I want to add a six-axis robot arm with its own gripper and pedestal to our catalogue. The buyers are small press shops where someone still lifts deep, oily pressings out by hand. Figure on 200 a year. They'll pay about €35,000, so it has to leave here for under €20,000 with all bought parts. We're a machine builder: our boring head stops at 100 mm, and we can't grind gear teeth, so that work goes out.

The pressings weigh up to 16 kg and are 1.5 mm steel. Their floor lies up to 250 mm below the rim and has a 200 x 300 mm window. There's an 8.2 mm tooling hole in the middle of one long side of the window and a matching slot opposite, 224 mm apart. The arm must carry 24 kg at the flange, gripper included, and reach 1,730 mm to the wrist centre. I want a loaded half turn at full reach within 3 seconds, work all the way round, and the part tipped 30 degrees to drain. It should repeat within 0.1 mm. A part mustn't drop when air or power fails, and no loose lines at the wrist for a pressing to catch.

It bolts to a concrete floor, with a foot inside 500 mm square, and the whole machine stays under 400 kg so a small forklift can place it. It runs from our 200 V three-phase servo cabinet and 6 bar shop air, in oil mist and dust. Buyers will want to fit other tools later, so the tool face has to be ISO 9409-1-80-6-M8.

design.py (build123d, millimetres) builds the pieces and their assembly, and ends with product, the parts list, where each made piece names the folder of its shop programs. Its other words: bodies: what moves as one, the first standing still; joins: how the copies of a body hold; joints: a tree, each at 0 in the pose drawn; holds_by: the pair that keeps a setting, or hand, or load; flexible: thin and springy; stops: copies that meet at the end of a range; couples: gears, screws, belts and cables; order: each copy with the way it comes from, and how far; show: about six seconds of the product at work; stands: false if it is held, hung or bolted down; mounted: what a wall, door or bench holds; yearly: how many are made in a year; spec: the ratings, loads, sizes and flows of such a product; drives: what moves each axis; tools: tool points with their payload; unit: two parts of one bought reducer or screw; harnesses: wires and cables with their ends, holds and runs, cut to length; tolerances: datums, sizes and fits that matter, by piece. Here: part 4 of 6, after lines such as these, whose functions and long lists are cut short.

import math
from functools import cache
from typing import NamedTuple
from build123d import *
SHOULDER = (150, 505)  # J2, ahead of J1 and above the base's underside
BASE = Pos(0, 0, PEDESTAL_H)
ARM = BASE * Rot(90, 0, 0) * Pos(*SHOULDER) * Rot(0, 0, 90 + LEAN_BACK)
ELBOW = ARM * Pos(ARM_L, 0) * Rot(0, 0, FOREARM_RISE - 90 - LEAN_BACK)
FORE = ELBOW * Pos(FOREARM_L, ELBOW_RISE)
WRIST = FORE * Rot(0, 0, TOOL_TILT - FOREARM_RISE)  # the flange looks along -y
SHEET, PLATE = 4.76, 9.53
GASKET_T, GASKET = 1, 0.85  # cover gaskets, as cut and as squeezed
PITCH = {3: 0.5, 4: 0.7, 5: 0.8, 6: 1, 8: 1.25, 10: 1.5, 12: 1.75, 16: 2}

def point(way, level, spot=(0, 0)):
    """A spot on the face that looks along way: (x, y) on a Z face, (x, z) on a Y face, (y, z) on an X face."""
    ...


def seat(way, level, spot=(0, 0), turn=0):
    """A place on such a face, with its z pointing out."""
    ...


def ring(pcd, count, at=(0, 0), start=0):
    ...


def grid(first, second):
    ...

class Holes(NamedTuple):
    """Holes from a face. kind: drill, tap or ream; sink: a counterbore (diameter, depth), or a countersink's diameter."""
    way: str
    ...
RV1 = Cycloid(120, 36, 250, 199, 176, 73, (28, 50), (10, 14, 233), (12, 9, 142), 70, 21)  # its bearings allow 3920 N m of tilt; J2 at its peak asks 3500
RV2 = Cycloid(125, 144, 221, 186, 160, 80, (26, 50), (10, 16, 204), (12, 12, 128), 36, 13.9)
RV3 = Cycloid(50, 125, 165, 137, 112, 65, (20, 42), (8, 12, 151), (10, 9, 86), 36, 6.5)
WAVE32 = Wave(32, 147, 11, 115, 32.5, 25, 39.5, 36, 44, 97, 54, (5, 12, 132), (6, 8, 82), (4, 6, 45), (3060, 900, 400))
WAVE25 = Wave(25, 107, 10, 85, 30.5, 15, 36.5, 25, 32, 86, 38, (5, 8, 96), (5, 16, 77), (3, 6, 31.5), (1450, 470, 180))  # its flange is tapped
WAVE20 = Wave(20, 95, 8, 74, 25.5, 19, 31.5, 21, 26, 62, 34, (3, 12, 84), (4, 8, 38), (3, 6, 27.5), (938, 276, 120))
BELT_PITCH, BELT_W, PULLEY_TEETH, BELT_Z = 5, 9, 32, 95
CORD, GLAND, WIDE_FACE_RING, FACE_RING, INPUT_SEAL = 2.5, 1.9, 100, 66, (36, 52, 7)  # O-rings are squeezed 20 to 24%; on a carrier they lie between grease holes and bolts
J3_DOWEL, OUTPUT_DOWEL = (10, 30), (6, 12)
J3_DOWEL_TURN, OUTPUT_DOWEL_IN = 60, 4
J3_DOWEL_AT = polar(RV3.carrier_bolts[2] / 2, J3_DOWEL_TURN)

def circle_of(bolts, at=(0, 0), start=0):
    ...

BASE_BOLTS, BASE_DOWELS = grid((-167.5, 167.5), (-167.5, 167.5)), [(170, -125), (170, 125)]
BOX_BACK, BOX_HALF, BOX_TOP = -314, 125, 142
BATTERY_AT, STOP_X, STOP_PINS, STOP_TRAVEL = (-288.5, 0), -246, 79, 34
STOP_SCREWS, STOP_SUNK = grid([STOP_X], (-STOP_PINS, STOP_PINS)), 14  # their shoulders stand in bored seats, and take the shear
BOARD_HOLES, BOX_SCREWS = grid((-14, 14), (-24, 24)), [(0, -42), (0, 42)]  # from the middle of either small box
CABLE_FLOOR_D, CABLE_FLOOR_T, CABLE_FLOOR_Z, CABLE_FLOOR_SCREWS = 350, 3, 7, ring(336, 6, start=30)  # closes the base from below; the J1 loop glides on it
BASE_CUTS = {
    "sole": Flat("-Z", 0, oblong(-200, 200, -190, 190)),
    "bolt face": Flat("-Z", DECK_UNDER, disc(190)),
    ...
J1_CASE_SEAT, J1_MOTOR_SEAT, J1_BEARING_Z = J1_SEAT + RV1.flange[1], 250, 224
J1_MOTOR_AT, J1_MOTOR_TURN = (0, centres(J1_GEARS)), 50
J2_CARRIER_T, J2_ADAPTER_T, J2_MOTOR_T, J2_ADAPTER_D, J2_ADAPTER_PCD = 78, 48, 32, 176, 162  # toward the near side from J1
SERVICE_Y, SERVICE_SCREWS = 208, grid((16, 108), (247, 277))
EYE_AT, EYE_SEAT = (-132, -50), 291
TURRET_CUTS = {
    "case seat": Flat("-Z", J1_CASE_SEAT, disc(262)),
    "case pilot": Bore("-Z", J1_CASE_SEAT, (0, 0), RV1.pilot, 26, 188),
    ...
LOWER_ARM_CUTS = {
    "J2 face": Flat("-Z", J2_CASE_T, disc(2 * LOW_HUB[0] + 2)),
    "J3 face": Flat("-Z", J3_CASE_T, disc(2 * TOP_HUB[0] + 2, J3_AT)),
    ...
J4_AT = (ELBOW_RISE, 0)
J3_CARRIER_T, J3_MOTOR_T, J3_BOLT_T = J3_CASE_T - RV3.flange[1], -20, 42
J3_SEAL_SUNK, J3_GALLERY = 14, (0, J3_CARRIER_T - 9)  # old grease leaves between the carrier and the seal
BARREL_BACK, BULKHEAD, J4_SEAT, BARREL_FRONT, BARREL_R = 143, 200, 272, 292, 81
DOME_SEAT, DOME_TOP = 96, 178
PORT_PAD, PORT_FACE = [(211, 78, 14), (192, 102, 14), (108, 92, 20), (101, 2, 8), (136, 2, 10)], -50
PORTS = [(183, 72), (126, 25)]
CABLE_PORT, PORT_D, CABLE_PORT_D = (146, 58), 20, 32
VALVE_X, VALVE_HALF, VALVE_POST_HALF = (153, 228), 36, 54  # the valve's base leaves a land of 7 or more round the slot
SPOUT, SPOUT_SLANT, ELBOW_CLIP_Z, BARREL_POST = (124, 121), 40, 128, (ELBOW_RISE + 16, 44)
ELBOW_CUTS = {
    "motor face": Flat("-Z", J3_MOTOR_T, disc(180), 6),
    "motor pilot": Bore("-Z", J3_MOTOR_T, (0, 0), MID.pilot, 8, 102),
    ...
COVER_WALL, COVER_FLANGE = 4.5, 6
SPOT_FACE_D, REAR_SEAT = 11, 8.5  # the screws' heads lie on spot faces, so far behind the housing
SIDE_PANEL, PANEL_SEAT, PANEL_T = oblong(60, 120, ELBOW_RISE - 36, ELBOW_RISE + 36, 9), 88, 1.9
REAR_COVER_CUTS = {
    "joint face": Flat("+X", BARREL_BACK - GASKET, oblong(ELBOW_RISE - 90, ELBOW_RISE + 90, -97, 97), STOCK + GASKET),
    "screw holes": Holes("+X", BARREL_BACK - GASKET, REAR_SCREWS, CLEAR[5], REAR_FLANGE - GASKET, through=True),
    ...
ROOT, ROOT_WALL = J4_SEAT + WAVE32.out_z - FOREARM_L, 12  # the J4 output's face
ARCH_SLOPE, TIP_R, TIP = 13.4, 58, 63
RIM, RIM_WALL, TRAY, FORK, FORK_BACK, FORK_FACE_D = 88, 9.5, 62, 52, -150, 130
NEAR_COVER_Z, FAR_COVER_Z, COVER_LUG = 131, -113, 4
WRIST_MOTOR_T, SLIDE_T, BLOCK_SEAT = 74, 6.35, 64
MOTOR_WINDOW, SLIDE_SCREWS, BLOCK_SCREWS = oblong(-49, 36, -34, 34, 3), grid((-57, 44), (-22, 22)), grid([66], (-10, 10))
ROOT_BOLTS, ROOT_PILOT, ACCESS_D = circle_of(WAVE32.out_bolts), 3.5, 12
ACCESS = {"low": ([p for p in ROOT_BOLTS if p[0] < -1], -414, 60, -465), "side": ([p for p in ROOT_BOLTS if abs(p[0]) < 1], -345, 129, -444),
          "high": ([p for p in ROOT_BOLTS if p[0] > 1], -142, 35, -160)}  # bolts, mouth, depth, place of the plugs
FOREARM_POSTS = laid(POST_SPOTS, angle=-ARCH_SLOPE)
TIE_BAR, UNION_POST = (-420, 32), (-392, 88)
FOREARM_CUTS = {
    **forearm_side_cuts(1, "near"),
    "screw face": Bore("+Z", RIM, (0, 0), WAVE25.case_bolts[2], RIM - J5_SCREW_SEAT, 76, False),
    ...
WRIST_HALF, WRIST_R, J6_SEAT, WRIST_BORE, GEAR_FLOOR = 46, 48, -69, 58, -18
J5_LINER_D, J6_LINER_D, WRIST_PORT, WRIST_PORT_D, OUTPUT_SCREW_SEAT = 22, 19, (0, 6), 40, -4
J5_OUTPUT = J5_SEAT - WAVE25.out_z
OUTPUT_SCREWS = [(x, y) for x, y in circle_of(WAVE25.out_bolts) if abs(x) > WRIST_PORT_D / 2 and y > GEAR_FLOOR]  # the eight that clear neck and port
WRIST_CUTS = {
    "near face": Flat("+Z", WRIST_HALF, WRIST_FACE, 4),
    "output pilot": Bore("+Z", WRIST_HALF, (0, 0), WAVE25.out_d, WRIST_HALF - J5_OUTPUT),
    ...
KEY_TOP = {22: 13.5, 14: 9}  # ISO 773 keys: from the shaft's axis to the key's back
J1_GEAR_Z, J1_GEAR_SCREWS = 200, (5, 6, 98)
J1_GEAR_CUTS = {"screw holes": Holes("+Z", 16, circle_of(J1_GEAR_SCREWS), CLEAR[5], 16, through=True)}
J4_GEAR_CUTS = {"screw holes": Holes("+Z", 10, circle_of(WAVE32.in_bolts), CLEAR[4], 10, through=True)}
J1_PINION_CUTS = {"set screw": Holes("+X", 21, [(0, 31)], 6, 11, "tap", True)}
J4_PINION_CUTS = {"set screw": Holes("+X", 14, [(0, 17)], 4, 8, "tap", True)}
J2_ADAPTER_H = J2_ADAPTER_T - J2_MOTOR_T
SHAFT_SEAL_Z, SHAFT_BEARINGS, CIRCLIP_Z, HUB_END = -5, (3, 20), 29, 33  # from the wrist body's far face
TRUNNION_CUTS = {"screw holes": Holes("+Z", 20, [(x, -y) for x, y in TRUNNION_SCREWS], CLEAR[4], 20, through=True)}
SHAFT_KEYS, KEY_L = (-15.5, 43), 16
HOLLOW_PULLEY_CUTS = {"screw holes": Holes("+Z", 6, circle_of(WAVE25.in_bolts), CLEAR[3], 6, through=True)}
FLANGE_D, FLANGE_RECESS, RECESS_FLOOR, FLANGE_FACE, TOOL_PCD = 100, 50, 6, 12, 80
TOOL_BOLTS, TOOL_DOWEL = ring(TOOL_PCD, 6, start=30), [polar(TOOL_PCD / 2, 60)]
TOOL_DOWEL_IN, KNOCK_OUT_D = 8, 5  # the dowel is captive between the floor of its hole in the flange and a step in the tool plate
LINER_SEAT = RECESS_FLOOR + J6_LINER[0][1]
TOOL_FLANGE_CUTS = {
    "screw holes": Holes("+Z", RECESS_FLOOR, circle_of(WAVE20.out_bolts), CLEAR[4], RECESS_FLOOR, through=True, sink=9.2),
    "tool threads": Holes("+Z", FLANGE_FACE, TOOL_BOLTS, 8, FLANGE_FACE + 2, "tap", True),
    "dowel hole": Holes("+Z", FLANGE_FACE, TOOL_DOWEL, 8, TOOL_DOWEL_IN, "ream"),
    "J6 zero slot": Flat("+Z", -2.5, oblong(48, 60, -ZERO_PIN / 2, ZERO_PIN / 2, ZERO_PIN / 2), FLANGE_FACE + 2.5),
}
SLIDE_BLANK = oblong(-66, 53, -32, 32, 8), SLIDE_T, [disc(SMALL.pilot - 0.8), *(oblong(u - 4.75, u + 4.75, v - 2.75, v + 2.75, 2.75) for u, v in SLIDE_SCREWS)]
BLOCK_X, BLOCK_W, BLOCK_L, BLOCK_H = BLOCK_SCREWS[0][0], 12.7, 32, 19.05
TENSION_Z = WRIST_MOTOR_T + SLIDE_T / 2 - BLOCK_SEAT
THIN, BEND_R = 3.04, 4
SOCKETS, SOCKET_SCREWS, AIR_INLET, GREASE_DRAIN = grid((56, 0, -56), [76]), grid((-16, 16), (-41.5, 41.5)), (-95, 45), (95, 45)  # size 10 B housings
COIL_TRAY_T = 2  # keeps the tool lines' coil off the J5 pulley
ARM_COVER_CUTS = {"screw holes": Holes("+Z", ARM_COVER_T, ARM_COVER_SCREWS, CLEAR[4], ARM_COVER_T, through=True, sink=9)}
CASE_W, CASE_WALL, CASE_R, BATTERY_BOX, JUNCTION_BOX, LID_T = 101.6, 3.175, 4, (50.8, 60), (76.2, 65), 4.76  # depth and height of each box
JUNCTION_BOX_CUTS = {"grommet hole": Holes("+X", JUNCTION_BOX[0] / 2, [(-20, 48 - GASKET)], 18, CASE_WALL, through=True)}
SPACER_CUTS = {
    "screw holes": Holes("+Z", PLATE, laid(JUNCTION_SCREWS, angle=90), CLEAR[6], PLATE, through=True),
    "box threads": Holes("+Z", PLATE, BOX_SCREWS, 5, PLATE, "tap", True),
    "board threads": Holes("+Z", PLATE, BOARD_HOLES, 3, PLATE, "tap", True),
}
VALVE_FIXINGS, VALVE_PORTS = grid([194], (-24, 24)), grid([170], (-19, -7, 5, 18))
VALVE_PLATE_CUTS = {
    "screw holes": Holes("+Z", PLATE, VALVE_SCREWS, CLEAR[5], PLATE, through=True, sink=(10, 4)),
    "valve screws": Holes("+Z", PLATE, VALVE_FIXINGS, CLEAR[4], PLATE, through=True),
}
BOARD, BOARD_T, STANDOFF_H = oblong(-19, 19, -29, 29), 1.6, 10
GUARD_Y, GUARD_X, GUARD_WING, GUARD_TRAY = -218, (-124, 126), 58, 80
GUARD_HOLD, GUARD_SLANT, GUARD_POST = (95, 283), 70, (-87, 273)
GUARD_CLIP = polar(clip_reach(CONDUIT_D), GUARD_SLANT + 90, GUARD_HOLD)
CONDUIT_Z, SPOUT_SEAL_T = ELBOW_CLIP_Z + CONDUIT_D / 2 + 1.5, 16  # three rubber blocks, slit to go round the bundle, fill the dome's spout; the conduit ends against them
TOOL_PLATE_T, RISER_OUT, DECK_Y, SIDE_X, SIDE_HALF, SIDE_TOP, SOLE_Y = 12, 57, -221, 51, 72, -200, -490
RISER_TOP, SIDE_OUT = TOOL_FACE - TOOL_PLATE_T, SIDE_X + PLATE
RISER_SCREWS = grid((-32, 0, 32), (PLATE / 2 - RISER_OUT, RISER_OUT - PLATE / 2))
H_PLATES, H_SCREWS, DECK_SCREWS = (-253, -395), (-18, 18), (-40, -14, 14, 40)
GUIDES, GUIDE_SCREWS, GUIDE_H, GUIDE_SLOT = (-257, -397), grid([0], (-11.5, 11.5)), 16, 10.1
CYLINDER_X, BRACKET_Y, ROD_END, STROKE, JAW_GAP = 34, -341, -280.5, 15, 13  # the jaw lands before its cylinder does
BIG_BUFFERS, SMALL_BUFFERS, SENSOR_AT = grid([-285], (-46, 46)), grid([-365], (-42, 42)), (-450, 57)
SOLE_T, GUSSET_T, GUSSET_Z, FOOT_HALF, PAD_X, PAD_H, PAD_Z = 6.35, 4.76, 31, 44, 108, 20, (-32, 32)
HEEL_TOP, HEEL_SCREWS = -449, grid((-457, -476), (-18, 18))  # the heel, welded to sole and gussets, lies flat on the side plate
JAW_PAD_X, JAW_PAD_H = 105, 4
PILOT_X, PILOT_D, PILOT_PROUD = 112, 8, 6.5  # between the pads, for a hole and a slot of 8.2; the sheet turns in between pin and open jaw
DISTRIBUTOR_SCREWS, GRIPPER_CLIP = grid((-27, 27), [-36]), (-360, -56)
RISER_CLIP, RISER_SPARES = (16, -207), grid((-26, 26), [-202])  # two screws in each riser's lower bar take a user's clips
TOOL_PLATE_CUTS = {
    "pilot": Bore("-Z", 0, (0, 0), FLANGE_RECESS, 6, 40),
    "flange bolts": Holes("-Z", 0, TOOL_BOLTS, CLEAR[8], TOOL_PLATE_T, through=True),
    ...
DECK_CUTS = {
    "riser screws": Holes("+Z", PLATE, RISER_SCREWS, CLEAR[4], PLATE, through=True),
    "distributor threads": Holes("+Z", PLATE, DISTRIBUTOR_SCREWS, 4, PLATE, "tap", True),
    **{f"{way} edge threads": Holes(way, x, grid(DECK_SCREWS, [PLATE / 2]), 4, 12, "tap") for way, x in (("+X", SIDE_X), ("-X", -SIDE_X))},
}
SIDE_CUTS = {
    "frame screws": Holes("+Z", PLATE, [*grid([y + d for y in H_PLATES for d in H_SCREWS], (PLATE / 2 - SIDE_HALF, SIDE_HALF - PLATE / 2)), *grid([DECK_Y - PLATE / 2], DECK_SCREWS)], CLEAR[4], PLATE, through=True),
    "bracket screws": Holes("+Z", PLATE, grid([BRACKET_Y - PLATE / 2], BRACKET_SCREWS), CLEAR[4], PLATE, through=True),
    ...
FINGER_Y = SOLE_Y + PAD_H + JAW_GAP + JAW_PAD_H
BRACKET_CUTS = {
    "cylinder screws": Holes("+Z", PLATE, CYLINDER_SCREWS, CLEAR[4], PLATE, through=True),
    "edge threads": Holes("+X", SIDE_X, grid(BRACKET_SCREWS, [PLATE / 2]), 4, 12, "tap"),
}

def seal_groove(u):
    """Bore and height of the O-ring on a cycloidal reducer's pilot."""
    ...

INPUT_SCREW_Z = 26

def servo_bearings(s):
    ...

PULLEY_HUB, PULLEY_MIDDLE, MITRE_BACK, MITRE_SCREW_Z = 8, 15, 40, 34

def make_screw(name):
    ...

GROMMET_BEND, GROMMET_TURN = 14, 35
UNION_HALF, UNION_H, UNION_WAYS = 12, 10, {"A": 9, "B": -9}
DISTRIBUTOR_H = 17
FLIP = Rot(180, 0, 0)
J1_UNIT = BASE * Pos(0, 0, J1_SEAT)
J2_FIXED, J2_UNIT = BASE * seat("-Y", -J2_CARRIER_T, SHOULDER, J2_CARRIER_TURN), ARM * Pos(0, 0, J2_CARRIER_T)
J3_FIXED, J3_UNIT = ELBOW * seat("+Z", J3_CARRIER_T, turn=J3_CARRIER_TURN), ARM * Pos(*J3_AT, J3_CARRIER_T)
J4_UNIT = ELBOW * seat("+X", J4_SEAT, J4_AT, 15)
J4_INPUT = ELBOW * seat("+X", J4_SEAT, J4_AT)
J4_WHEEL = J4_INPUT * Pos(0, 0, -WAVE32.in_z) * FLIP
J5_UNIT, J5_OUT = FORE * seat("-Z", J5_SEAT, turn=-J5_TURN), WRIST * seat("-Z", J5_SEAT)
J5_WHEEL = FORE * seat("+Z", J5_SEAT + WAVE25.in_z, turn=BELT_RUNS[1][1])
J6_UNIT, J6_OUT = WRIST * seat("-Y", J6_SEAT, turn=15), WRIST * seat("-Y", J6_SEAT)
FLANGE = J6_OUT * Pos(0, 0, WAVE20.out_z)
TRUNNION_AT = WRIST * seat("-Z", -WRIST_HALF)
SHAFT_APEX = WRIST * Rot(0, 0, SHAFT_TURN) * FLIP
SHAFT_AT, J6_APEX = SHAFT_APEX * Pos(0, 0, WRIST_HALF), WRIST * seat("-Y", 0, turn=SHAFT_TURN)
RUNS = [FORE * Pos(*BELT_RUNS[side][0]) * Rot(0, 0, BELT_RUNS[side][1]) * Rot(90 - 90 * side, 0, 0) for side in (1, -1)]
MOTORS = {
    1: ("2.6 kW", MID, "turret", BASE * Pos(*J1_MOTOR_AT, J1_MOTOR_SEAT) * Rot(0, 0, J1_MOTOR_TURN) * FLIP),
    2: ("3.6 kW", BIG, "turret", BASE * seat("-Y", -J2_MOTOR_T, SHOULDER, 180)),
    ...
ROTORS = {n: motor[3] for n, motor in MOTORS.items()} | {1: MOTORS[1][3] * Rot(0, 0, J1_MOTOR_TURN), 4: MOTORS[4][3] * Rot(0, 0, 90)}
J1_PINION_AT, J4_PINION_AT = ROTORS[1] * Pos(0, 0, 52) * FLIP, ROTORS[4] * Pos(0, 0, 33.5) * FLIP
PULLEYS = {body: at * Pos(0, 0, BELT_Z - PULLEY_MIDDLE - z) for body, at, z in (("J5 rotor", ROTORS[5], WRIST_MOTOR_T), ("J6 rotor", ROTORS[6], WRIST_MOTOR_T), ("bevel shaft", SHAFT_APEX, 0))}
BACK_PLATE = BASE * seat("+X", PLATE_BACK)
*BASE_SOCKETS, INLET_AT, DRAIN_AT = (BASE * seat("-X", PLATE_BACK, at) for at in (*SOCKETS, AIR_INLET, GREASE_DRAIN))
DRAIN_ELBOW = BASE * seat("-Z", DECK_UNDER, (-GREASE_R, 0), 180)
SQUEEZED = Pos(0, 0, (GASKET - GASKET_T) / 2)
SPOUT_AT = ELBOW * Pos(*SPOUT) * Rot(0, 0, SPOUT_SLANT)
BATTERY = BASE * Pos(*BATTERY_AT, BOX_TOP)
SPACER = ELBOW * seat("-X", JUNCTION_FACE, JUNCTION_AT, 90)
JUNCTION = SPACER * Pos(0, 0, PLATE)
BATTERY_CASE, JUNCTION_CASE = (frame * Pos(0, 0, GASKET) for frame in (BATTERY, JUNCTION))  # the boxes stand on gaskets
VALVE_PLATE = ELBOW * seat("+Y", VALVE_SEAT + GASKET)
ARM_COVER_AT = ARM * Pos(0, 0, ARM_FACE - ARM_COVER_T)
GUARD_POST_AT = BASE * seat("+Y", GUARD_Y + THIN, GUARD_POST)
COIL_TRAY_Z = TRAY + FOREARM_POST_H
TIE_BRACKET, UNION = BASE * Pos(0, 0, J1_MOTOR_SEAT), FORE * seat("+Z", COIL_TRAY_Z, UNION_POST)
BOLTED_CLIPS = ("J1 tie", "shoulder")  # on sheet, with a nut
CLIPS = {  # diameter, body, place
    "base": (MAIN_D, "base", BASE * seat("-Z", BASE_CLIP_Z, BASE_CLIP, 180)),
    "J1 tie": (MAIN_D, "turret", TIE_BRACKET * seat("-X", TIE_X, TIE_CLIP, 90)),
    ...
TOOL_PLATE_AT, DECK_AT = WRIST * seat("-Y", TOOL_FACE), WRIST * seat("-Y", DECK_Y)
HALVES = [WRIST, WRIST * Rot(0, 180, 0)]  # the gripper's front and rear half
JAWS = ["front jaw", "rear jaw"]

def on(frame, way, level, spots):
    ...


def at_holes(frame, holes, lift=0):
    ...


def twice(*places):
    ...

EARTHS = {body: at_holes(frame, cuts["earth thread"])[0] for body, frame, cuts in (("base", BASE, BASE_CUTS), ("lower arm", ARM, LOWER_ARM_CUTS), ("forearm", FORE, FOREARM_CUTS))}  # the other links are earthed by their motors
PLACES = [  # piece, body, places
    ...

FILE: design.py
    ("Plate gasket", "base", [BACK_PLATE * Pos(0, 0, SHEET) * SQUEEZED]),
    ("Drain elbow", "base", [DRAIN_ELBOW]),
    ("Grease drain", "base", [DRAIN_AT]),
    ("Grease plug", "base", [DRAIN_AT * Pos(0, 0, 10)]),
    ("Air inlet", "base", [INLET_AT]),
    ("Battery board", "base", [BATTERY * Pos(0, 0, STANDOFF_H)]),
    ("Battery box", "base", [BATTERY_CASE]),
    ("Battery gasket", "base", [BATTERY * SQUEEZED, BATTERY_CASE * Pos(0, 0, BATTERY_BOX[1]) * SQUEEZED]),
    ("Battery lid", "base", [BATTERY_CASE * Pos(0, 0, BATTERY_BOX[1] + GASKET)]),

    ("Board standoff", "base", on(BATTERY, "+Z", 0, BOARD_HOLES)),
    ("Stop screw", "base", at_holes(BASE, BASE_CUTS["stop threads"], -STOP_SUNK)),
    ("Stop slider", "stop slider", [BASE * Pos(STOP_X, 0, BOX_TOP + 0.04)]),
    ("Turret", "turret", [BASE]),
    ("J1 lip seal", "turret", [BASE * Pos(0, 0, J1_BEARING_Z + 11)]),
    ("Gear bearing outer", "turret", [BASE * Pos(0, 0, J1_BEARING_Z)]),
    ("Gear bearing inner", "J1 input", [BASE * Pos(0, 0, J1_BEARING_Z)]),
    ("J1 input sleeve", "J1 input", [J1_UNIT]),
    ("J1 gear", "J1 input", [BASE * Pos(0, 0, J1_GEAR_Z)]),
    ("J1 pinion", "J1 rotor", [J1_PINION_AT]),
    ("J2 adapter", "turret", [BASE * seat("+Y", -J2_ADAPTER_T, SHOULDER)]),
    ("J2 input gear", "J2 rotor", [ROTORS[2]]),
    ("J3 input gear", "J3 rotor", [ROTORS[3]]),
    ("Cable guard", "turret", [BASE]),
    ("Tie post", "turret", [GUARD_POST_AT]),
    ("Tie bracket", "turret", [TIE_BRACKET]),
    ("Service plate", "turret", [BASE * seat("-Y", SERVICE_Y + THIN)]),
    ("Lifting eye", "turret", [BASE * seat("+Z", EYE_SEAT, EYE_AT, 30)]),
    ("Grease plug", "turret", at_holes(BASE, TURRET_CUTS["grease inlet"], -1)),
    ("Pipe plug", "turret", at_holes(BASE, TURRET_CUTS["J2 grease outlet"])),
    ("Blanking plug", "turret", at_holes(BASE, TURRET_CUTS["brace threads"], -1)),
    ("Base O-ring", "base", [J1_UNIT * Pos(0, 0, -GLAND / 2)]),
    ("Motor O-ring", "turret", [BASE * Pos(*J1_MOTOR_AT, J1_MOTOR_SEAT - GLAND / 2)]),
    ("Input seal", "turret", [J2_FIXED * Pos(0, 0, -GLAND) * FLIP]),
    ("Shoulder O-ring", "turret", [J2_FIXED * Pos(0, 0, -GLAND / 2)]),
    ("Input seal", "elbow", [J3_FIXED * Pos(0, 0, -J3_SEAL_SUNK) * FLIP]),
    ("Carrier O-ring", "elbow", [J3_FIXED * Pos(0, 0, -GLAND / 2)]),
    ("J3 dowel", "elbow", [J3_FIXED * seat("+Z", -J3_DOWEL[1] / 2, J3_DOWEL_AT, J3_DOWEL_TURN)]),  # pressed in with its lands on the bolt circle
    ("Bolt ring", "elbow", [J3_FIXED * Pos(0, 0, J3_BOLT_T - J3_CARRIER_T) * FLIP]),
    ("Lower arm", "lower arm", [ARM]),
    ("Arm cover", "lower arm", [ARM_COVER_AT]),
    ("Grease plug", "lower arm", [at for name in ("J2 grease inlet", "J3 grease inlet") for at in at_holes(ARM, LOWER_ARM_CUTS[name], -3)]),
    *(row for n, u, fixed, turning, carrier_at, case_at in ((1, RV1, "base", "turret", J1_UNIT, J1_UNIT), (2, RV2, "turret", "lower arm", J2_FIXED, J2_UNIT), (3, RV3, "elbow", "lower arm", J3_FIXED, J3_UNIT)) for row in (
        (f"J{n} carrier", fixed, [carrier_at]),
        (f"J{n} reducer case", turning, [case_at]),
        (f"J{n} main bearing", turning, [case_at * Pos(0, 0, 0.2 * u.length)]),
        (f"J{n} cycloid disc", turning, [case_at * Pos(0, 0, f * u.length) for f in (0.44, 0.66)]),
        (f"J{n} O-ring", turning, [case_at * Pos(0, 0, seal_groove(u)[1])]))),
    *(row for n, (size, s, body, at) in MOTORS.items() for row in (
        (f"J{n} motor", body, [at]),
        (f"Stator {size}", body, [at]),
        (f"Brake {size}", body, [at]),
        (f"Encoder {size}", body, [at]),
        (f"Motor bearing {size}", body, [at * Pos(0, 0, z) for z in servo_bearings(s)]),
        (f"Rotor {size}", f"J{n} rotor", [ROTORS[n]]))),
    ("Elbow housing", "elbow", [ELBOW]),
    ("Dome", "elbow", [ELBOW]),
    ("Rear cover", "elbow", [ELBOW]),
    ("Side panel", "elbow", [ELBOW * Pos(0, 0, PANEL_SEAT)]),
    ("Dome gasket", "elbow", [ELBOW * Pos(0, 0, DOME_SEAT) * SQUEEZED]),
    ("Rear gasket", "elbow", [ELBOW * seat("+X", BARREL_BACK - GASKET) * SQUEEZED]),
    ("Spout seal", "elbow", [SPOUT_AT * seat("+X", k * SPOUT_SEAL_T - 2) for k in range(3)]),
    ("Pipe plug", "elbow", [at for name in ("J3 grease outlet", "J4 grease inlet", "J4 grease outlet") for at in at_holes(ELBOW, ELBOW_CUTS[name])]),
    ("J4 tube", "elbow", [ELBOW * seat("+X", BULKHEAD, J4_AT)]),
    ("J4 reducer", "elbow", [J4_UNIT]),
    ("J4 output", "forearm", [J4_INPUT]),
    ("J4 input shaft", "J4 input", [J4_INPUT]),
    ("J4 gear", "J4 input", [J4_WHEEL]),
    ("J4 pinion", "J4 rotor", [J4_PINION_AT]),
    ("Barrel post", "elbow", on(ELBOW, "-X", BULKHEAD, [BARREL_POST])),
    ("Port plug", "elbow", on(ELBOW, "-Z", PORT_FACE, PORTS)),
    ("Port bush", "elbow", on(ELBOW, "-Z", PORT_FACE, [CABLE_PORT])),
    ("Junction spacer", "elbow", [SPACER]),
    ("Board standoff", "elbow", on(JUNCTION, "+Z", 0, BOARD_HOLES)),
    ("Tool board", "elbow", [JUNCTION * Pos(0, 0, STANDOFF_H)]),
    ("Junction box", "elbow", [JUNCTION_CASE]),
    ("Junction grommet", "elbow", at_holes(JUNCTION_CASE, JUNCTION_BOX_CUTS["grommet hole"])),
    ("Junction gasket", "elbow", [JUNCTION * SQUEEZED, JUNCTION_CASE * Pos(0, 0, JUNCTION_BOX[1]) * SQUEEZED]),
    ("Junction lid", "elbow", [JUNCTION_CASE * Pos(0, 0, JUNCTION_BOX[1] + GASKET)]),
    ("Valve plate", "elbow", [VALVE_PLATE]),
    ("Valve plate gasket", "elbow", [VALVE_PLATE * Pos(0, 0, -GASKET) * SQUEEZED]),
    ("Valve gasket", "elbow", [VALVE_PLATE * Pos(0, 0, PLATE) * SQUEEZED]),
    ("Valve block", "elbow", [ELBOW]),
    ("Valve regulator", "elbow", [ELBOW]),
    ("Valve latch", "elbow", [ELBOW * Pos(0, 0, VALVE_HALF)]),
    ("Forearm", "forearm", [FORE]),
    ("Near cover", "forearm", [FORE]),
    ("Far cover", "forearm", [FORE]),
    ("Near gasket", "forearm", [FORE * Pos(0, 0, RIM) * SQUEEZED]),
    ("Far gasket", "forearm", [FORE * Pos(0, 0, -RIM - GASKET) * SQUEEZED]),
    ("Root seal", "forearm", [FORE * seat("+X", ROOT)]),
    ("Output dowel", "forearm", at_holes(FORE, FOREARM_CUTS["dowel hole"], OUTPUT_DOWEL_IN - OUTPUT_DOWEL[1])),
    ("Access plug", "forearm", [at for spots, *_, x in ACCESS.values() for at in on(FORE, "+X", x, spots)]),
    ("Zero plug", "forearm", at_holes(FORE, FOREARM_CUTS["J5 zero hole"], -7)),
    ("Coil tray", "forearm", [FORE * seat("+Z", COIL_TRAY_Z, turn=-ARCH_SLOPE)]),
    ("Motor slide", "forearm", [run * Pos(0, 0, WRIST_MOTOR_T) for run in RUNS]),
    ("Tension block", "forearm", [run * Pos(0, 0, BLOCK_SEAT) for run in RUNS]),
    ("Tension nut", "forearm", [run * seat("+X", BLOCK_X + BLOCK_W / 2, (0, BLOCK_SEAT + TENSION_Z)) for run in RUNS]),
    ("J5 belt", "forearm", [RUNS[0] * Pos(0, 0, BELT_Z)]),
    ("J6 belt", "forearm", [RUNS[1] * Pos(0, 0, BELT_Z)]),
    *(("Shaft pulley" if body == "bevel shaft" else "Pulley", body, [at]) for body, at in PULLEYS.items()),
    ("Cheek post", "forearm", on(FORE, "+Z", TRAY, [*FOREARM_POSTS, UNION_POST])),
    ("Hose union", "forearm", [UNION]),
    ("Tie post", "forearm", on(FORE, "-Z", FORK, [TIE_BAR])),
    ("J5 reducer", "forearm", [J5_UNIT]),
    ("J5 output", "wrist", [J5_OUT]),
    ("J5 input shaft", "J5 input", [J5_WHEEL * FLIP * Pos(0, 0, WAVE25.in_z)]),
    ("Hollow pulley", "J5 input", [J5_WHEEL]),
    ("Wrist bearing outer", "forearm", [FORE * Pos(0, 0, -TRAY)]),
    ("Wrist bearing inner", "wrist", [FORE * Pos(0, 0, -TRAY)]),
    ("Wrist body", "wrist", [WRIST]),
    ("J5 liner", "wrist", [WRIST * Pos(0, 0, J5_OUTPUT)]),
    ("Wrist grommet", "wrist", [WRIST * seat("+Z", J5_OUTPUT + 56, turn=GROMMET_TURN)]),  # split: closed round the threaded lines, and pushed in from the cover's side
    ("Output dowel", "wrist", at_holes(WRIST, WRIST_CUTS["dowel hole"], OUTPUT_DOWEL_IN - OUTPUT_DOWEL[1])),
    ("Wrist seal", "wrist", [WRIST * seat("+Y", GEAR_FLOOR)]),
    ("Wrist plug", "wrist", [WRIST * seat("+Y", WRIST_R + 1, WRIST_PORT)]),
    ("Pipe plug", "wrist", [at for name in ("grease inlet", "grease outlet") for at in at_holes(WRIST, WRIST_CUTS[name])]),
    ("Trunnion", "wrist", [TRUNNION_AT]),
    ("Shaft seal", "wrist", [TRUNNION_AT * Pos(0, 0, SHAFT_SEAL_Z)]),
    ("Circlip", "wrist", [TRUNNION_AT * Pos(0, 0, CIRCLIP_Z + 0.05)]),
    ("Shaft bearing outer", "wrist", [TRUNNION_AT * Pos(0, 0, z) for z in SHAFT_BEARINGS]),
    ("Shaft bearing inner", "bevel shaft", [TRUNNION_AT * Pos(0, 0, z) for z in SHAFT_BEARINGS]),
    ("Bevel shaft", "bevel shaft", [SHAFT_AT]),
    ("Shaft key", "bevel shaft", on(SHAFT_AT, "+X", KEY_TOP[14] - 5, grid([0], SHAFT_KEYS))),
    ("Mitre pinion", "bevel shaft", [SHAFT_APEX]),
    ("Mitre wheel", "J6 input", [J6_APEX]),
    ("J6 input shaft", "J6 input", [J6_APEX * Pos(0, 0, -J6_SEAT)]),
    ("J6 reducer", "wrist", [J6_UNIT]),
    ("J6 output", "tool", [J6_OUT]),
    ("Tool flange", "tool", [FLANGE]),
    ("J6 liner", "tool", [FLANGE * Pos(0, 0, LINER_SEAT) * FLIP]),
    ("Centring ring", "tool", [FLANGE * Pos(0, 0, RECESS_FLOOR)]),
    ("Tool dowel", "tool", on(FLANGE, "+Z", FLANGE_FACE - TOOL_DOWEL_IN, TOOL_DOWEL)),
    ("Tool plate", "tool", [TOOL_PLATE_AT]),
    ("Riser", "tool", [WRIST * Pos(0, 0, z) for z in (RISER_OUT - PLATE, -RISER_OUT)]),
    ("Deck", "tool", [DECK_AT]),
    ("Distributor", "tool", [DECK_AT * Pos(0, 0, PLATE)]),
    ("H plate", "tool", twice(*(Pos(0, y, SIDE_HALF - PLATE) for y in H_PLATES))),
    ("Side plate", "tool", twice(seat("+X", SIDE_X))),
    ("Jaw guide", "tool", twice(*(seat("+X", SIDE_OUT, (y, 0)) for y in GUIDES))),
    ("Cylinder bracket", "tool", twice(seat("-Y", BRACKET_Y))),
    ("Cylinder", "tool", [half * seat("+Y", BRACKET_Y, (CYLINDER_X, 0), turn) for half, turn in zip(HALVES, (0, 180))]),
    ("Sole", "tool", twice(seat("-Y", SOLE_Y))),
    ("Heel", "tool", twice(seat("+X", SIDE_OUT))),
    ("Gusset", "tool", twice(Pos(0, 0, GUSSET_Z), Pos(0, 0, -GUSSET_Z - GUSSET_T))),
    ("Foot pad", "tool", twice(*on(Pos(), "+Y", SOLE_Y, grid([PAD_X], PAD_Z)))),
    ("Pilot pin", "tool", twice(seat("+Y", SOLE_Y, (PILOT_X, 0)))),
    ("Large buffer", "tool", twice(*on(Pos(), "+X", SIDE_OUT, BIG_BUFFERS))),
    ("Small buffer", "tool", twice(*on(Pos(), "+X", SIDE_OUT, SMALL_BUFFERS))),
    ("Part sensor", "tool", twice(seat("+X", SIDE_OUT, SENSOR_AT))),
    ("Sensor nut", "tool", twice(seat("-X", SIDE_X, SENSOR_AT))),
    *(row for jaw, half in zip(JAWS, HALVES) for row in (
        ("Jaw", jaw, [half * Pos(0, 0, -PLATE / 2)]),
        ("Jaw bar", jaw, [half * seat("+Y", FINGER_Y)]),
        ("Jaw pad", jaw, on(half, "-Y", FINGER_Y, grid([JAW_PAD_X], PAD_Z))),
        ("Cylinder rod", jaw, [half * seat("+Y", BRACKET_Y, (CYLINDER_X, 0))]))),
    *((f"P-clip {d}", body, [at]) for d, body, at in CLIPS.values()),
    ("Tie clip nut", "turret", [CLIPS["J1 tie"][2] * seat("-Z", -THIN)]),
    ("Guard nut", "turret", [CLIPS["shoulder"][2] * Pos(0, 0, 1.4)]),
]
SCREWS = [  # piece, standard size, body, places; all but earth and tension screws get threadlocker, which also seals the open threads
    ("Foot bolt", "ISO4762 M16x30", "base", at_holes(BASE, BASE_CUTS["foot bolts"], -16)),
    ("J1 carrier bolt", "ISO4762 M12x45", "base", at_holes(BASE, BASE_CUTS["carrier bolts"])),
    *(("Earth screw", "ISO4762 M5x10", body, [place * Pos(0, 0, 1)]) for body, place in EARTHS.items()),
    ("Floor screw", "ISO7380 M4x10", "base", at_holes(BASE, BASE_CUTS["floor threads"], CABLE_FLOOR_T)),
    ("Plate screw", "ISO7380 M5x16", "base", at_holes(BASE, BASE_CUTS["plate threads"], GASKET + SHEET)),
    ("Socket screw", "ISO4762 M4x8", "base", [p for at in BASE_SOCKETS for p in on(at, "+Z", 4, SOCKET_SCREWS)]),
    ("Board screw", "ISO4762 M3x6", "base", on(BATTERY, "+Z", STANDOFF_H + BOARD_T, BOARD_HOLES)),
    ("Battery lid screw", "ISO10642 M5x80", "base", on(BATTERY_CASE, "+Z", BATTERY_BOX[1] + GASKET + LID_T - 0.05, BOX_SCREWS)),
    ("J1 case bolt", "ISO4762 M10x40", "turret", on(J1_UNIT, "-Z", RV1.flange[0], circle_of(RV1.case_bolts))),
    ("J1 gear screw", "ISO4762 M5x25", "J1 input", at_holes(BASE * Pos(0, 0, J1_GEAR_Z), J1_GEAR_CUTS["screw holes"])),
    ("J1 set screw", "ISO4026 M6x8", "J1 rotor", at_holes(J1_PINION_AT, J1_PINION_CUTS["set screw"], 0.5)),
    *((f"J{n} motor screw", f"ISO4762 M{s.bolt}x{length}", body, on(at, "-Z", -s.flange, ring(s.pcd, 4, start=45))) for (n, (_, s, body, at)), length in zip(MOTORS.items(), (25, 25, 25, 16, 12, 12))),
    *(("Input set screw", "ISO4026 M5x5", f"J{n} rotor", on(ROTORS[n], "+X", KEY_TOP[22] + 5, [(0, INPUT_SCREW_Z)])) for n in (2, 3)),
    ("J2 carrier bolt", "ISO4762 M12x35", "turret", at_holes(BASE, TURRET_CUTS["carrier bolts"], -13)),
    ("Adapter screw", "ISO4762 M6x20", "turret", at_holes(BASE, TURRET_CUTS["adapter threads"], J2_ADAPTER_H - 7)),
    ("Guard screw", "ISO4762 M6x12", "turret", at_holes(BASE, TURRET_CUTS["guard threads"], THIN)),
    ("Guard clip screw", "ISO7380 M5x12", "turret", on(BASE, "-Y", GUARD_Y, [GUARD_POST, GUARD_CLIP])),
    ("Tie bracket screw", "ISO4762 M5x12", "turret", at_holes(BASE, TURRET_CUTS["tie threads"], THIN)),
    ("Tie clip screw", "ISO4762 M5x12", "turret", [CLIPS["J1 tie"][2] * Pos(0, 0, 1.4)]),
    ("Service screw", "ISO7380 M5x10", "turret", at_holes(BASE, TURRET_CUTS["service threads"], THIN)),
    ("J2 case bolt", "ISO4762 M10x45", "lower arm", on(J2_UNIT, "-Z", RV2.flange[0], circle_of(RV2.case_bolts))),
    ("J3 case bolt", "ISO4762 M8x35", "lower arm", on(J3_UNIT, "-Z", RV3.flange[0], circle_of(RV3.case_bolts))),
    ("Arm cover screw", "ISO10642 M4x12", "lower arm", at_holes(ARM_COVER_AT, ARM_COVER_CUTS["screw holes"], -0.02)),
    ("J3 carrier bolt", "ISO4762 M10x45", "elbow", at_holes(ELBOW, ELBOW_CUTS["carrier bolts"], SHEET)),
    ("J4 reducer screw", "ISO4762 M5x20", "elbow", at_holes(ELBOW, ELBOW_CUTS["reducer threads"], WAVE32.flange)),
    ("J4 gear screw", "ISO4762 M4x16", "J4 input", at_holes(J4_WHEEL, J4_GEAR_CUTS["screw holes"])),
    ("Hub set screw", "ISO4026 M4x5", "J4 rotor", at_holes(J4_PINION_AT, J4_PINION_CUTS["set screw"])),
    *(("Hub set screw", "ISO4026 M4x5", body, on(at, "+X", KEY_TOP[14] + 5, [(0, PULLEY_HUB / 2)])) for body, at in PULLEYS.items()),
    ("Mitre set screw", "ISO4026 M4x5", "bevel shaft", on(SHAFT_APEX, "+X", KEY_TOP[14] + 5, [(0, MITRE_SCREW_Z)])),
    ("Dome screw", "ISO4762 M4x14", "elbow", at_holes(ELBOW, ELBOW_CUTS["dome threads"], COVER_FLANGE)),
    ("Rear cover screw", "ISO4762 M5x20", "elbow", at_holes(ELBOW, ELBOW_CUTS["cover threads"], REAR_SEAT)),
    ("Panel screw", "ISO7380 M3x6", "elbow", at_holes(ELBOW, REAR_COVER_CUTS["panel threads"], PANEL_T)),
    ("Spacer screw", "ISO4762 M6x20", "elbow", at_holes(SPACER, SPACER_CUTS["screw holes"])),
    ("Board screw", "ISO4762 M3x6", "elbow", on(JUNCTION, "+Z", STANDOFF_H + BOARD_T, BOARD_HOLES)),
    ("Junction lid screw", "ISO10642 M5x80", "elbow", on(JUNCTION_CASE, "+Z", JUNCTION_BOX[1] + GASKET + LID_T - 0.05, BOX_SCREWS)),
    ("Valve screw", "ISO4762 M4x16", "elbow", on(VALVE_PLATE, "-Z", 0, VALVE_FIXINGS)),
    ("Valve plate screw", "ISO4762 M5x16", "elbow", at_holes(VALVE_PLATE, VALVE_PLATE_CUTS["screw holes"], -4)),
    ("Root bolt", "ISO4762 M6x20", "forearm", on(FORE, "+X", ROOT + ROOT_WALL, ROOT_BOLTS)),
    *((f"J{n} slide screw", "ISO4762 M5x16", "forearm", on(run, "+Z", WRIST_MOTOR_T + SLIDE_T, SLIDE_SCREWS)) for n, run in zip((5, 6), RUNS)),
    *((f"J{n} block screw", "ISO4762 M4x25", "forearm", on(run, "+Z", BLOCK_SEAT + BLOCK_H, BLOCK_SCREWS)) for n, run in zip((5, 6), RUNS)),
    ("Tension screw", "ISO4017 M4x25", "forearm", [run * seat("+X", SLIDE_BLANK[0][1][0] + 25, (0, BLOCK_SEAT + TENSION_Z)) for run in RUNS]),
    ("Tie post screw", "ISO4762 M5x20", "forearm", at_holes(FORE, FOREARM_CUTS["tie post hole"])),
    ("J5 reducer screw", "ISO4762 M5x20", "forearm", at_holes(FORE, FOREARM_CUTS["reducer screws"])),
    ("Tray screw", "ISO7380 M5x10", "forearm", on(FORE, "+Z", COIL_TRAY_Z + COIL_TRAY_T, FOREARM_POSTS[2:])),
    ("Union screw", "ISO7380 M5x16", "forearm", [UNION * Pos(0, 0, UNION_H)]),
    ("Pulley screw", "ISO4762 M3x10", "J5 input", at_holes(J5_WHEEL, HOLLOW_PULLEY_CUTS["screw holes"])),
    ("Near cover screw", "ISO4762 M4x12", "forearm", at_holes(FORE, FOREARM_CUTS["near cover threads"], COVER_LUG)),
    ("Far cover screw", "ISO4762 M4x12", "forearm", at_holes(FORE, FOREARM_CUTS["far cover threads"], COVER_LUG)),
    ("J5 output screw", "ISO4762 M5x55", "wrist", on(WRIST, "-Z", OUTPUT_SCREW_SEAT, OUTPUT_SCREWS)),
    ("Trunnion screw", "ISO4762 M4x30", "wrist", at_holes(TRUNNION_AT, TRUNNION_CUTS["screw holes"])),
    ("J6 reducer screw", "ISO4762 M3x16", "wrist", at_holes(WRIST, WRIST_CUTS["reducer threads"], WAVE20.flange)),
    ("Mitre screw", "ISO4762 M3x12", "J6 input", on(J6_APEX, "-Z", 30, circle_of(WAVE20.in_bolts))),
    ("Flange screw", "ISO10642 M4x12", "tool", at_holes(FLANGE, TOOL_FLANGE_CUTS["screw holes"], -0.12)),
    ("Tool bolt", "ISO4762 M8x25", "tool", on(TOOL_PLATE_AT, "+Z", TOOL_PLATE_T, TOOL_BOLTS)),
    ("Riser screw", "ISO4762 M4x16", "tool", at_holes(TOOL_PLATE_AT, TOOL_PLATE_CUTS["riser screws"], -4.5)),
    ("Riser bar screw", "ISO7380 M5x8", "tool", twice(*on(Pos(), "+Z", RISER_OUT, RISER_SPARES))),
    ("Deck screw", "ISO4762 M4x20", "tool", at_holes(DECK_AT, DECK_CUTS["riser screws"])),
    ("Distributor screw", "ISO4762 M4x25", "tool", on(DECK_AT, "+Z", PLATE + DISTRIBUTOR_H, DISTRIBUTOR_SCREWS)),
    ("Frame screw", "ISO4762 M4x20", "tool", twice(*at_holes(seat("+X", SIDE_X), SIDE_CUTS["frame screws"]))),
    ("Bracket screw", "ISO4762 M4x20", "tool", twice(*at_holes(seat("+X", SIDE_X), SIDE_CUTS["bracket screws"]))),
    ("Guide screw", "ISO4762 M4x25", "tool", twice(*at_holes(seat("+X", SIDE_X), SIDE_CUTS["guide threads"], GUIDE_H))),
    ("Cylinder screw", "ISO4762 M4x16", "tool", twice(*at_holes(seat("-Y", BRACKET_Y), BRACKET_CUTS["cylinder screws"]))),
    ("Sole screw", "ISO4762 M6x16", "tool", twice(*on(Pos(), "+X", SIDE_OUT + SOLE_T, HEEL_SCREWS))),
    *(("Rod screw", "ISO4762 M4x16", jaw, on(half, "+Y", ROD_END + 9, [(CYLINDER_X, 0)])) for jaw, half in zip(JAWS, HALVES)),
    *(("Clip screw", "ISO4762 M5x10", body, [at * Pos(0, 0, 1.4)]) for name, (_, body, at) in CLIPS.items() if name not in BOLTED_CLIPS),
]
COPIES = {}  # copy: piece, body, place
for piece, body, places in PLACES + [(piece, body, places) for piece, _, body, places in SCREWS]:
    for place in places:
        COPIES[f"{piece}-{sum(c[0] == piece for c in COPIES.values()) + 1}"] = piece, body, place


def placed(piece, shape):
    return [shape.moved(place) for name, _, place in COPIES.values() if name == piece]


def screws(piece):
    return placed(piece, make_screw(next(size for name, size, *_ in SCREWS if name == piece)))


# ---------------------------------------------------------------- words for the parts list and the order of assembly
BASE_PAINT, TURRET_PAINT, ARM_PAINT, ELBOW_PAINT, FOREARM_PAINT = (f"{colour} paint" for colour in ("#f8dcf8", "#a6d80f", "#c01414", "#4f7a32", "#c6e470"))
UP, DOWN = (0, 0, 1), (0, 0, -1)


def at(frame, x=0, y=0, z=0):
    return [round(v, 3) for v in (frame * Pos(x, y, z)).position]


def way(frame, direction=UP):
    return [round(v, 7) for v in (frame * Pos(*direction)).position - frame.position]


def copies(*pieces, body=None):
    return [copy for piece in pieces for copy, c in COPIES.items() if piece in (copy, c[0]) and body in (None, c[1])]


def thread(m, start, end, male=False, pitch=0):
    return {"male": male, "d": m, "pitch": pitch or PITCH[m], "from": [round(v, 3) for v in start], "to": [round(v, 3) for v in end]}


def threads(m, spots, start, end, axis="Z"):
    return [thread(m, point("+" + axis, start, p), point("+" + axis, end, p)) for p in spots]


def made(folder, material, finish, cuts=None):
    tapped = [h for h in (cuts or {}).values() if isinstance(h, Holes) and h.kind == "tap"]
    listed = [thread(h.d, a.position, b.position, pitch=h.pitch) for h in tapped for a, b in zip(h.places(), h.places(-h.depth))]
    return {"folder": folder, "material": material, "finish": finish} | ({"threads": listed} if listed else {})

def bought(name, material, finish, grams, tapped=None):
    return {"bought": name, "material": material, "finish": finish, "grams": round(grams, 1)} | ({"threads": tapped} if tapped else {})


def dowel_pair(holes):
    """Two holes reamed in one set-up: their face and the first are the datums of the second."""
    (first, second), face = holes.places(-holes.depth / 2), holes.places()[0]
    return {"datums": [at(face, holes.d), at(first, holes.d / 2)], "features": [{"at": at(first), "size": "H7"}, {"at": at(second), "size": "H7", "position": 0.04}]}


def stud(m, length, pitch=0, start=0):
    return [thread(m, (0, 0, start), (0, 0, -length), True, pitch)]


def cycloid(u, share, finish="grey steel", tapped=None):
    kind = "hollow" if u.shaft > 50 else "solid"
    return bought(f"cycloidal reducer, {kind} two-stage unit {u.size} with main bearings and seal, {u.ratio} to 1", "alloy steel", finish, 1000 * u.kg * share, tapped)


def wave(u, ratio, part):
    flange = threads(u.case_bolts[0], circle_of(u.case_bolts), 0, u.flange) if u is WAVE25 else None
    tapped = (flange, threads(u.out_bolts[0], circle_of(u.out_bolts), u.out_z, u.out_z - 9), threads(u.in_bolts[0], circle_of(u.in_bolts), -u.in_z, -u.depth - 0.5))[part]
    return bought(f"strain wave reducer, hollow high-torque unit {u.size} with crossed roller bearing, {ratio} to 1, bore {u.bore}", "alloy steel", "bright steel" if part else "grey steel", u.grams[part], tapped)


def servo(s, share, material, finish):
    return bought(f"AC servo motor, {s.frame} frame, 200 V {s.watts} W, {s.torque} N m at 3000 rpm, to {s.top_rpm} rpm, with shaft seal, 24 V brake and absolute encoder", material, finish, 1000 * s.kg * share)


def hinge(name, fixed, moving, frame, axis=UP, span=None):
    return {"name": name, "type": "hinge", "on": fixed, "moves": moving, "at": at(frame), "axis": way(frame, axis)} | ({"range": [round(v, 1) for v in span]} if span else {})


def put(pieces, frame=BASE, direction=UP, travel=80, body=None):
    pieces = [pieces] if isinstance(pieces, str) else pieces
    return {"put": pieces if pieces[0][0] == "@" else copies(*pieces, body=body), "from": way(frame, direction), "travel": travel}


def fit(*pieces, body=None, travel=50, direction=UP):
    """Steps for copies that go in along their own z, such as screws: one step for all of a piece that look the same way."""
    steps = {}
    for copy in copies(*pieces, body=body):
        out = way(COPIES[copy][2], direction)
        steps.setdefault((COPIES[copy][0], *(round(v, 3) + 0 for v in out)), {"put": [], "from": out, "travel": travel})["put"].append(copy)
    return list(steps.values())


def threaded(copy, frame, *moves):
    return {"put": [copy], "path": [way(frame, move) for move in moves]}


def group(name, first, *steps):
    return {"group": name, "steps": [{"put": copies(*first)}, *steps]}


def motor(n):
    size, _, _, place = MOTORS[n]
    k = [m for m in MOTORS if MOTORS[m][0] == size].index(n) + 1
    return [f"J{n} motor-1", *(f"{part} {size}-{k}" for part in ("Rotor", "Stator", "Brake", "Encoder")), f"Motor bearing {size}-{2 * k - 1}", f"Motor bearing {size}-{2 * k}"]


def reducer(n):
    return [f"J{n} {part}" for part in (("reducer case", "carrier", "main bearing", "cycloid disc") if n < 4 else ("reducer", "output", "input shaft"))]


def clip(name):
    return next(copy for copy, c in COPIES.items() if c[2] is CLIPS[name][2])


def clipped(*names):
    screwed = [name for name in CLIPS if name not in BOLTED_CLIPS]
    return [step for name in names for step in fit(clip(name), f"Clip screw-{screwed.index(name) + 1}", travel=20)]


def half_of(piece, k):
    every = copies(piece)
    return every[k * len(every) // 2:(k + 1) * len(every) // 2]


def gripper_side(k):
    half, n = HALVES[k], k + 1
    return [group(f"foot {n}", [f"Sole-{n}"], put(f"Heel-{n}", half, (0, 1, 0)), put(half_of("Gusset", k), half, (0, 1, 0)), *fit(*half_of("Foot pad", k), f"Pilot pin-{n}")),
            group(f"jaw {n}", [f"Jaw-{n}"], put(f"Jaw bar-{n}", half, (1, 0, 0)), *fit(*half_of("Jaw pad", k))),
            group(f"cylinder {n}", [f"Cylinder-{n}", f"Cylinder rod-{n}"], *fit(f"Cylinder bracket-{n}", *half_of("Cylinder screw", k))),
            group(f"side {n}", [f"Side plate-{n}"], put(f"@foot {n}", half, (1, 0, 0)), *fit(*half_of("Sole screw", k)),
                  put(f"@cylinder {n}", half, (-1, 0, 0)), *fit(*half_of("Bracket screw", k)), put(f"@jaw {n}", half, (1, 0, 0)),
                  *fit(f"Rod screw-{n}", *(c for piece in ("Jaw guide", "Guide screw", "Large buffer", "Small buffer") for c in half_of(piece, k))),
                  *fit(f"Part sensor-{n}", f"Sensor nut-{n}", travel=70))]


def wrist_drive(n):
    k = n - 4
    return [group(f"J{n} drive", motor(n), *fit(f"Motor slide-{k}"), *fit(f"J{n} motor screw", travel=130), *fit(f"Pulley-{k}", f"Hub set screw-{k + 1}")),
            put(f"@J{n} drive", RUNS[k - 1], travel=170), *fit(f"J{n} slide screw"),
            group(f"J{n} tensioner", [f"Tension screw-{k}"], put(f"Tension nut-{k}", RUNS[k - 1], (-1, 0, 0)), put(f"Tension block-{k}", RUNS[k - 1], (-1, 0, 0))),
            put(f"@J{n} tensioner", RUNS[k - 1]), *fit(f"J{n} block screw"),
            {"put": [f"J{n} belt-1"], "in_place": "wound"}]  # the endless belt is hooked over the motor's pulley and slid onto the other


ORDER = [  # moves are given against the turret; in the shop a hoist lowers the turret onto the base, and the robot onto its pedestal
    {"put": ["Turret-1"]},
    put("J1 lip seal", BASE, DOWN, 120),
    group("centre gear", ["J1 input sleeve", *reducer(1)], put("J1 O-ring"), put("J1 gear"), *fit("J1 gear screw"), put(["Gear bearing inner", "Gear bearing outer"])),
    put("@centre gear", BASE, DOWN, 120), *fit("J1 case bolt"),
    group("base", ["Base"], *fit("Stop slider", "Stop screw", "Base O-ring")),
    put("@base", BASE, DOWN, 120), *fit("J1 carrier bolt", travel=130), put("J1 tube", BASE, DOWN, 260), *fit("Drain elbow", "Earth lock washer", "Earth screw", body="base"),
    group("J1 drive", motor(1), put("J1 pinion", BASE, DOWN), *fit("J1 set screw")),
    put("Motor O-ring"), put("@J1 drive", travel=480), *fit("J1 motor screw", travel=200),
    put("Tie bracket"), *fit("Tie bracket screw", "Lifting eye"), put("Service plate", BASE, (0, 1, 0)), *fit("Service screw"), *fit("Grease plug", "Pipe plug", "Blanking plug", body="turret"),
    put("Input seal-1", ARM), put("Shoulder O-ring", ARM),
    group("guard", ["Cable guard"], *fit("Tie post-1", "Guard clip screw", clip("shoulder"), "Guard nut"), *clipped("guard")),
    put("@guard", BASE, (0, -1, 0), 130), *fit("Guard screw"),
    *(group(f"J{n} reducer", reducer(n), put(f"J{n} O-ring", ARM)) for n in (2, 3)),
    group("lower arm", ["Lower arm"], put("@J2 reducer", ARM, DOWN), *fit("J2 case bolt"), put("@J3 reducer", ARM, DOWN), *fit("J3 case bolt"), *fit("Grease plug", body="lower arm")),
    put("@lower arm", ARM, travel=160), *fit("J2 carrier bolt", "J2 adapter", "Adapter screw", travel=70),
    group("J2 drive", motor(2), *fit("J2 input gear", "Input set screw-1")),
    put("@J2 drive", ARM, DOWN, 200), *fit("J2 motor screw", travel=220), *fit("Earth lock washer", "Earth screw", body="lower arm"),
    group("elbow", ["Elbow housing"], put("Input seal-2", ELBOW), *fit("Carrier O-ring", "J3 dowel", "Pipe plug", body="elbow")),
    put("@elbow", ELBOW, DOWN, 120), *fit("Bolt ring", "J3 carrier bolt", travel=120),
    group("J3 drive", motor(3), *fit("J3 input gear", "Input set screw-2")),
    put("@J3 drive", ELBOW, DOWN, 200), *fit("J3 motor screw", travel=200),
    group("J4 reducer", reducer(4), *fit("J4 gear", "J4 gear screw")),
    put("@J4 reducer", J4_UNIT, travel=100), *fit("J4 reducer screw"), put("J4 tube", J4_UNIT, DOWN, 180),
    group("J4 drive", motor(4), put("J4 pinion", J4_UNIT), *fit("Hub set screw-1")),
    put("@J4 drive", J4_UNIT, DOWN, 120), *fit("J4 motor screw", travel=140), *fit("Barrel post", "Port plug", "Port bush", travel=80),
    *fit("Junction spacer", "Spacer screw", "Junction gasket-1"), *fit("Board standoff", "Tool board", "Board screw", body="elbow"), *fit("Junction box", "Junction grommet"),
    *fit("Battery gasket-1", "Board standoff", "Battery board", "Board screw", body="base"), *fit("Dome gasket"), *(put(seal, ELBOW) for seal in copies("Spout seal")),
    *clipped("base", "tub", "arm low", "bundle low", "bundle high", "arm high", "elbow"),
    *(threaded(copy, BASE, (x, 0, 0), (0, 0, 100), (-160, 0, 0), (0, 0, 100)) for copy, x in ((clip("J1 tie"), -2), ("Tie clip screw-1", -18), ("Tie clip nut-1", 12))),
    group("connector plate", ["Connector plate"], *fit("Power socket", "Upper power socket", "Signal socket", "Socket screw", "Air inlet", "Grease drain", "Grease plug", "Plate gasket", body="base")),
    put("@connector plate", BASE, (-1, 0, 0)), *fit("Plate screw"), put("Cable floor", BASE, DOWN), *fit("Floor screw"),
    group("forearm", ["Forearm"], put("Root seal", J4_UNIT, DOWN), *fit("Output dowel-1")),
    put("@forearm", J4_UNIT), *(put(bolt, J4_UNIT, travel=380 if y > 1 else 150) for bolt, (y, _) in zip(copies("Root bolt"), ROOT_BOLTS)), *fit("Access plug", travel=100),
    {"put": copies(*reducer(5)), "path": [way(WRIST, move) for move in ((0, 0, -46), (0, -130, 0))]}, *fit("J5 reducer screw"),
    group("wrist", ["Wrist body"], put("Wrist seal", J6_OUT), *fit("Output dowel", "Pipe plug", body="wrist")),
    threaded("@wrist", WRIST, (0, 0, -OUTPUT_DOWEL_IN - 0.5), (0, -130, 0)), *fit("J5 output screw", travel=160),
    group("bevel shaft", ["Bevel shaft"], put(["Shaft bearing inner-1", "Shaft bearing outer-1"], FORE), put(["Shaft bearing inner-2", "Shaft bearing outer-2"], FORE, DOWN)),
    group("trunnion", ["Trunnion"], put(["Wrist bearing outer", "Wrist bearing inner"], FORE), put("@bevel shaft", FORE, DOWN), put("Shaft seal", FORE),
          *fit("Circlip", "Shaft key"), put("Mitre pinion", FORE), *fit("Mitre set screw")),
    put("@trunnion", FORE, DOWN), *fit("Trunnion screw"),
    group("shaft pulley", ["Shaft pulley"], *fit("Hub set screw-4")), put("@shaft pulley", FORE, DOWN),
    group("J6 reducer", reducer(6), put("Mitre wheel", J6_OUT, DOWN), *fit("Mitre screw")),
    group("flange", ["Tool flange"], put("J6 liner", J6_OUT, travel=100), *fit("Tool dowel")),  # pressed on the bench, over a hollow anvil
    put("@J6 reducer", J6_OUT), *fit("J6 reducer screw"), put("@flange", J6_OUT, travel=100), *fit("Flange screw", "Hollow pulley", "Pulley screw"),
    put("J5 liner", FORE, travel=100), threaded("Tie post-2", FORE, (0, 0, -2), (-25, 20, 0), (0, 0, 160)), *fit("Tie post screw", "Earth lock washer", "Earth screw", body="forearm"),
    *wrist_drive(5), *wrist_drive(6), *fit("Cheek post", "Coil tray", "Tray screw", "Hose union", "Union screw"),
    group("riser", ["Tool plate"], put("Riser", J6_OUT), *fit("Riser screw", "Riser bar screw")),
    *fit("Centring ring"), put("@riser", J6_OUT), *fit("Tool bolt", travel=30), *fit("Wrist grommet"), *clipped("cheek rear", "cheek front", "riser"),
    group("valve", ["Valve block", "Valve regulator", "Valve latch"], put("Valve gasket", VALVE_PLATE, DOWN), put("Valve plate", VALVE_PLATE, DOWN), *fit("Valve screw")),
    put("Valve plate gasket", VALVE_PLATE), put("@valve", VALVE_PLATE), *fit("Valve plate screw", travel=90),
    *gripper_side(0), *gripper_side(1),
    group("gripper", ["Deck"], put("Distributor", DECK_AT), *fit("Distributor screw"), put("@side 1", WRIST, (1, 0, 0)), *clipped("gripper"), put("H plate", WRIST, (-1, 0, 0), 120),
          *fit(*half_of("Frame screw", 0)), put("@side 2", WRIST, (-1, 0, 0)), *fit(*half_of("Frame screw", 1))),
    put("@gripper", J6_OUT), *(threaded(screw, WRIST, (0, -85, 0), (0, 0, z)) for screw, (_, z) in zip(copies("Deck screw"), RISER_SCREWS)),
    *fit("Wrist plug", "Zero plug", "Battery box", "Battery gasket-2", "Battery lid", "Junction gasket-2", "Junction lid", travel=60), *fit("Battery lid screw", "Junction lid screw", travel=90),
    *fit("Arm cover", "Arm cover screw", "Dome", "Dome screw", "Near gasket", "Near cover", "Near cover screw", travel=80),
    put("Far gasket", FORE, DOWN), put("Far cover", FORE, DOWN), *fit("Far cover screw"),
    group("rear cover", ["Rear cover"], *fit("Side panel", "Panel screw")),
    put("Rear gasket", J4_UNIT, DOWN, 100), put("@rear cover", J4_UNIT, DOWN, 100), *fit("Rear cover screw"),
    group("pedestal", ["Floor plate"], put("Column"), put("Top plate"), put("Base dowel"), put("Base diamond pin")),
    put("@pedestal", BASE, DOWN), *(threaded(bolt, BASE, (0, 0, 50), (0, y, 0)) for bolt, (_, y) in zip(copies("Foot bolt"), BASE_BOLTS)),
]

# ---------------------------------------------------------------- wiring
# The cabinet, which is left out, feeds three coded sockets and an air inlet on the base. Its six servo drives give three-phase 200 V, each with its earth:
#   power socket: J1 (14 A, peak 38) on 40 A contacts, J2 (19 A, peak 44) on 70 A contacts
#   upper power socket: J3 (14 A, peak 21) on 40 A contacts; J4 to J6 (2.8 A, peak 8.5) and six brake outputs (24 V, 0.45 A) on 10 A contacts;
#     the cabinet protects each output. Its two-channel stop circuit opens the drives' contactors and lets all brakes fall in
#   signal socket: six serial encoder inputs, 5 V, 0.15 A each, in twisted pairs whose screen has a contact of its own at every plug and is earthed in the cabinet;
#     tool supply 24 V, 0.5 A; two valve outputs; two sensor inputs; the valve's pressure switch, which stops the robot when the air fails
#   battery board: 3.6 V, 0.2 mA, to all encoders; air: 6 bar, to the valve and on to both cylinders
TOOL_NETS, VALVE_NETS = ["+24V", "0V", "CLAMP", "RELEASE", "PART1", "PART2"], ["CLAMP", "0V", "RELEASE", "0V"]
MOTOR_WIRES = {"3.6 kW": "4 mm2 PTFE", "2.6 kW": "2.5 mm2 PTFE", "400 W": "0.5 mm2 PTFE"}
MOTOR_PLUGS = {"3.6 kW": ("M23 6", "M12 8"), "2.6 kW": ("M23 6", "M12 8"), "400 W": ("Micro-Fit 2x3", "Micro-Fit 2x4")}
PHASES = {"U": "red", "V": "white", "W": "blue", "PE": "green-yellow"}
ENCODER_CORES = {"5V": "red", "GND": "black", "D+": "blue", "D-": "white", "SCREEN": "green"}  # the last is the screen's drain wire
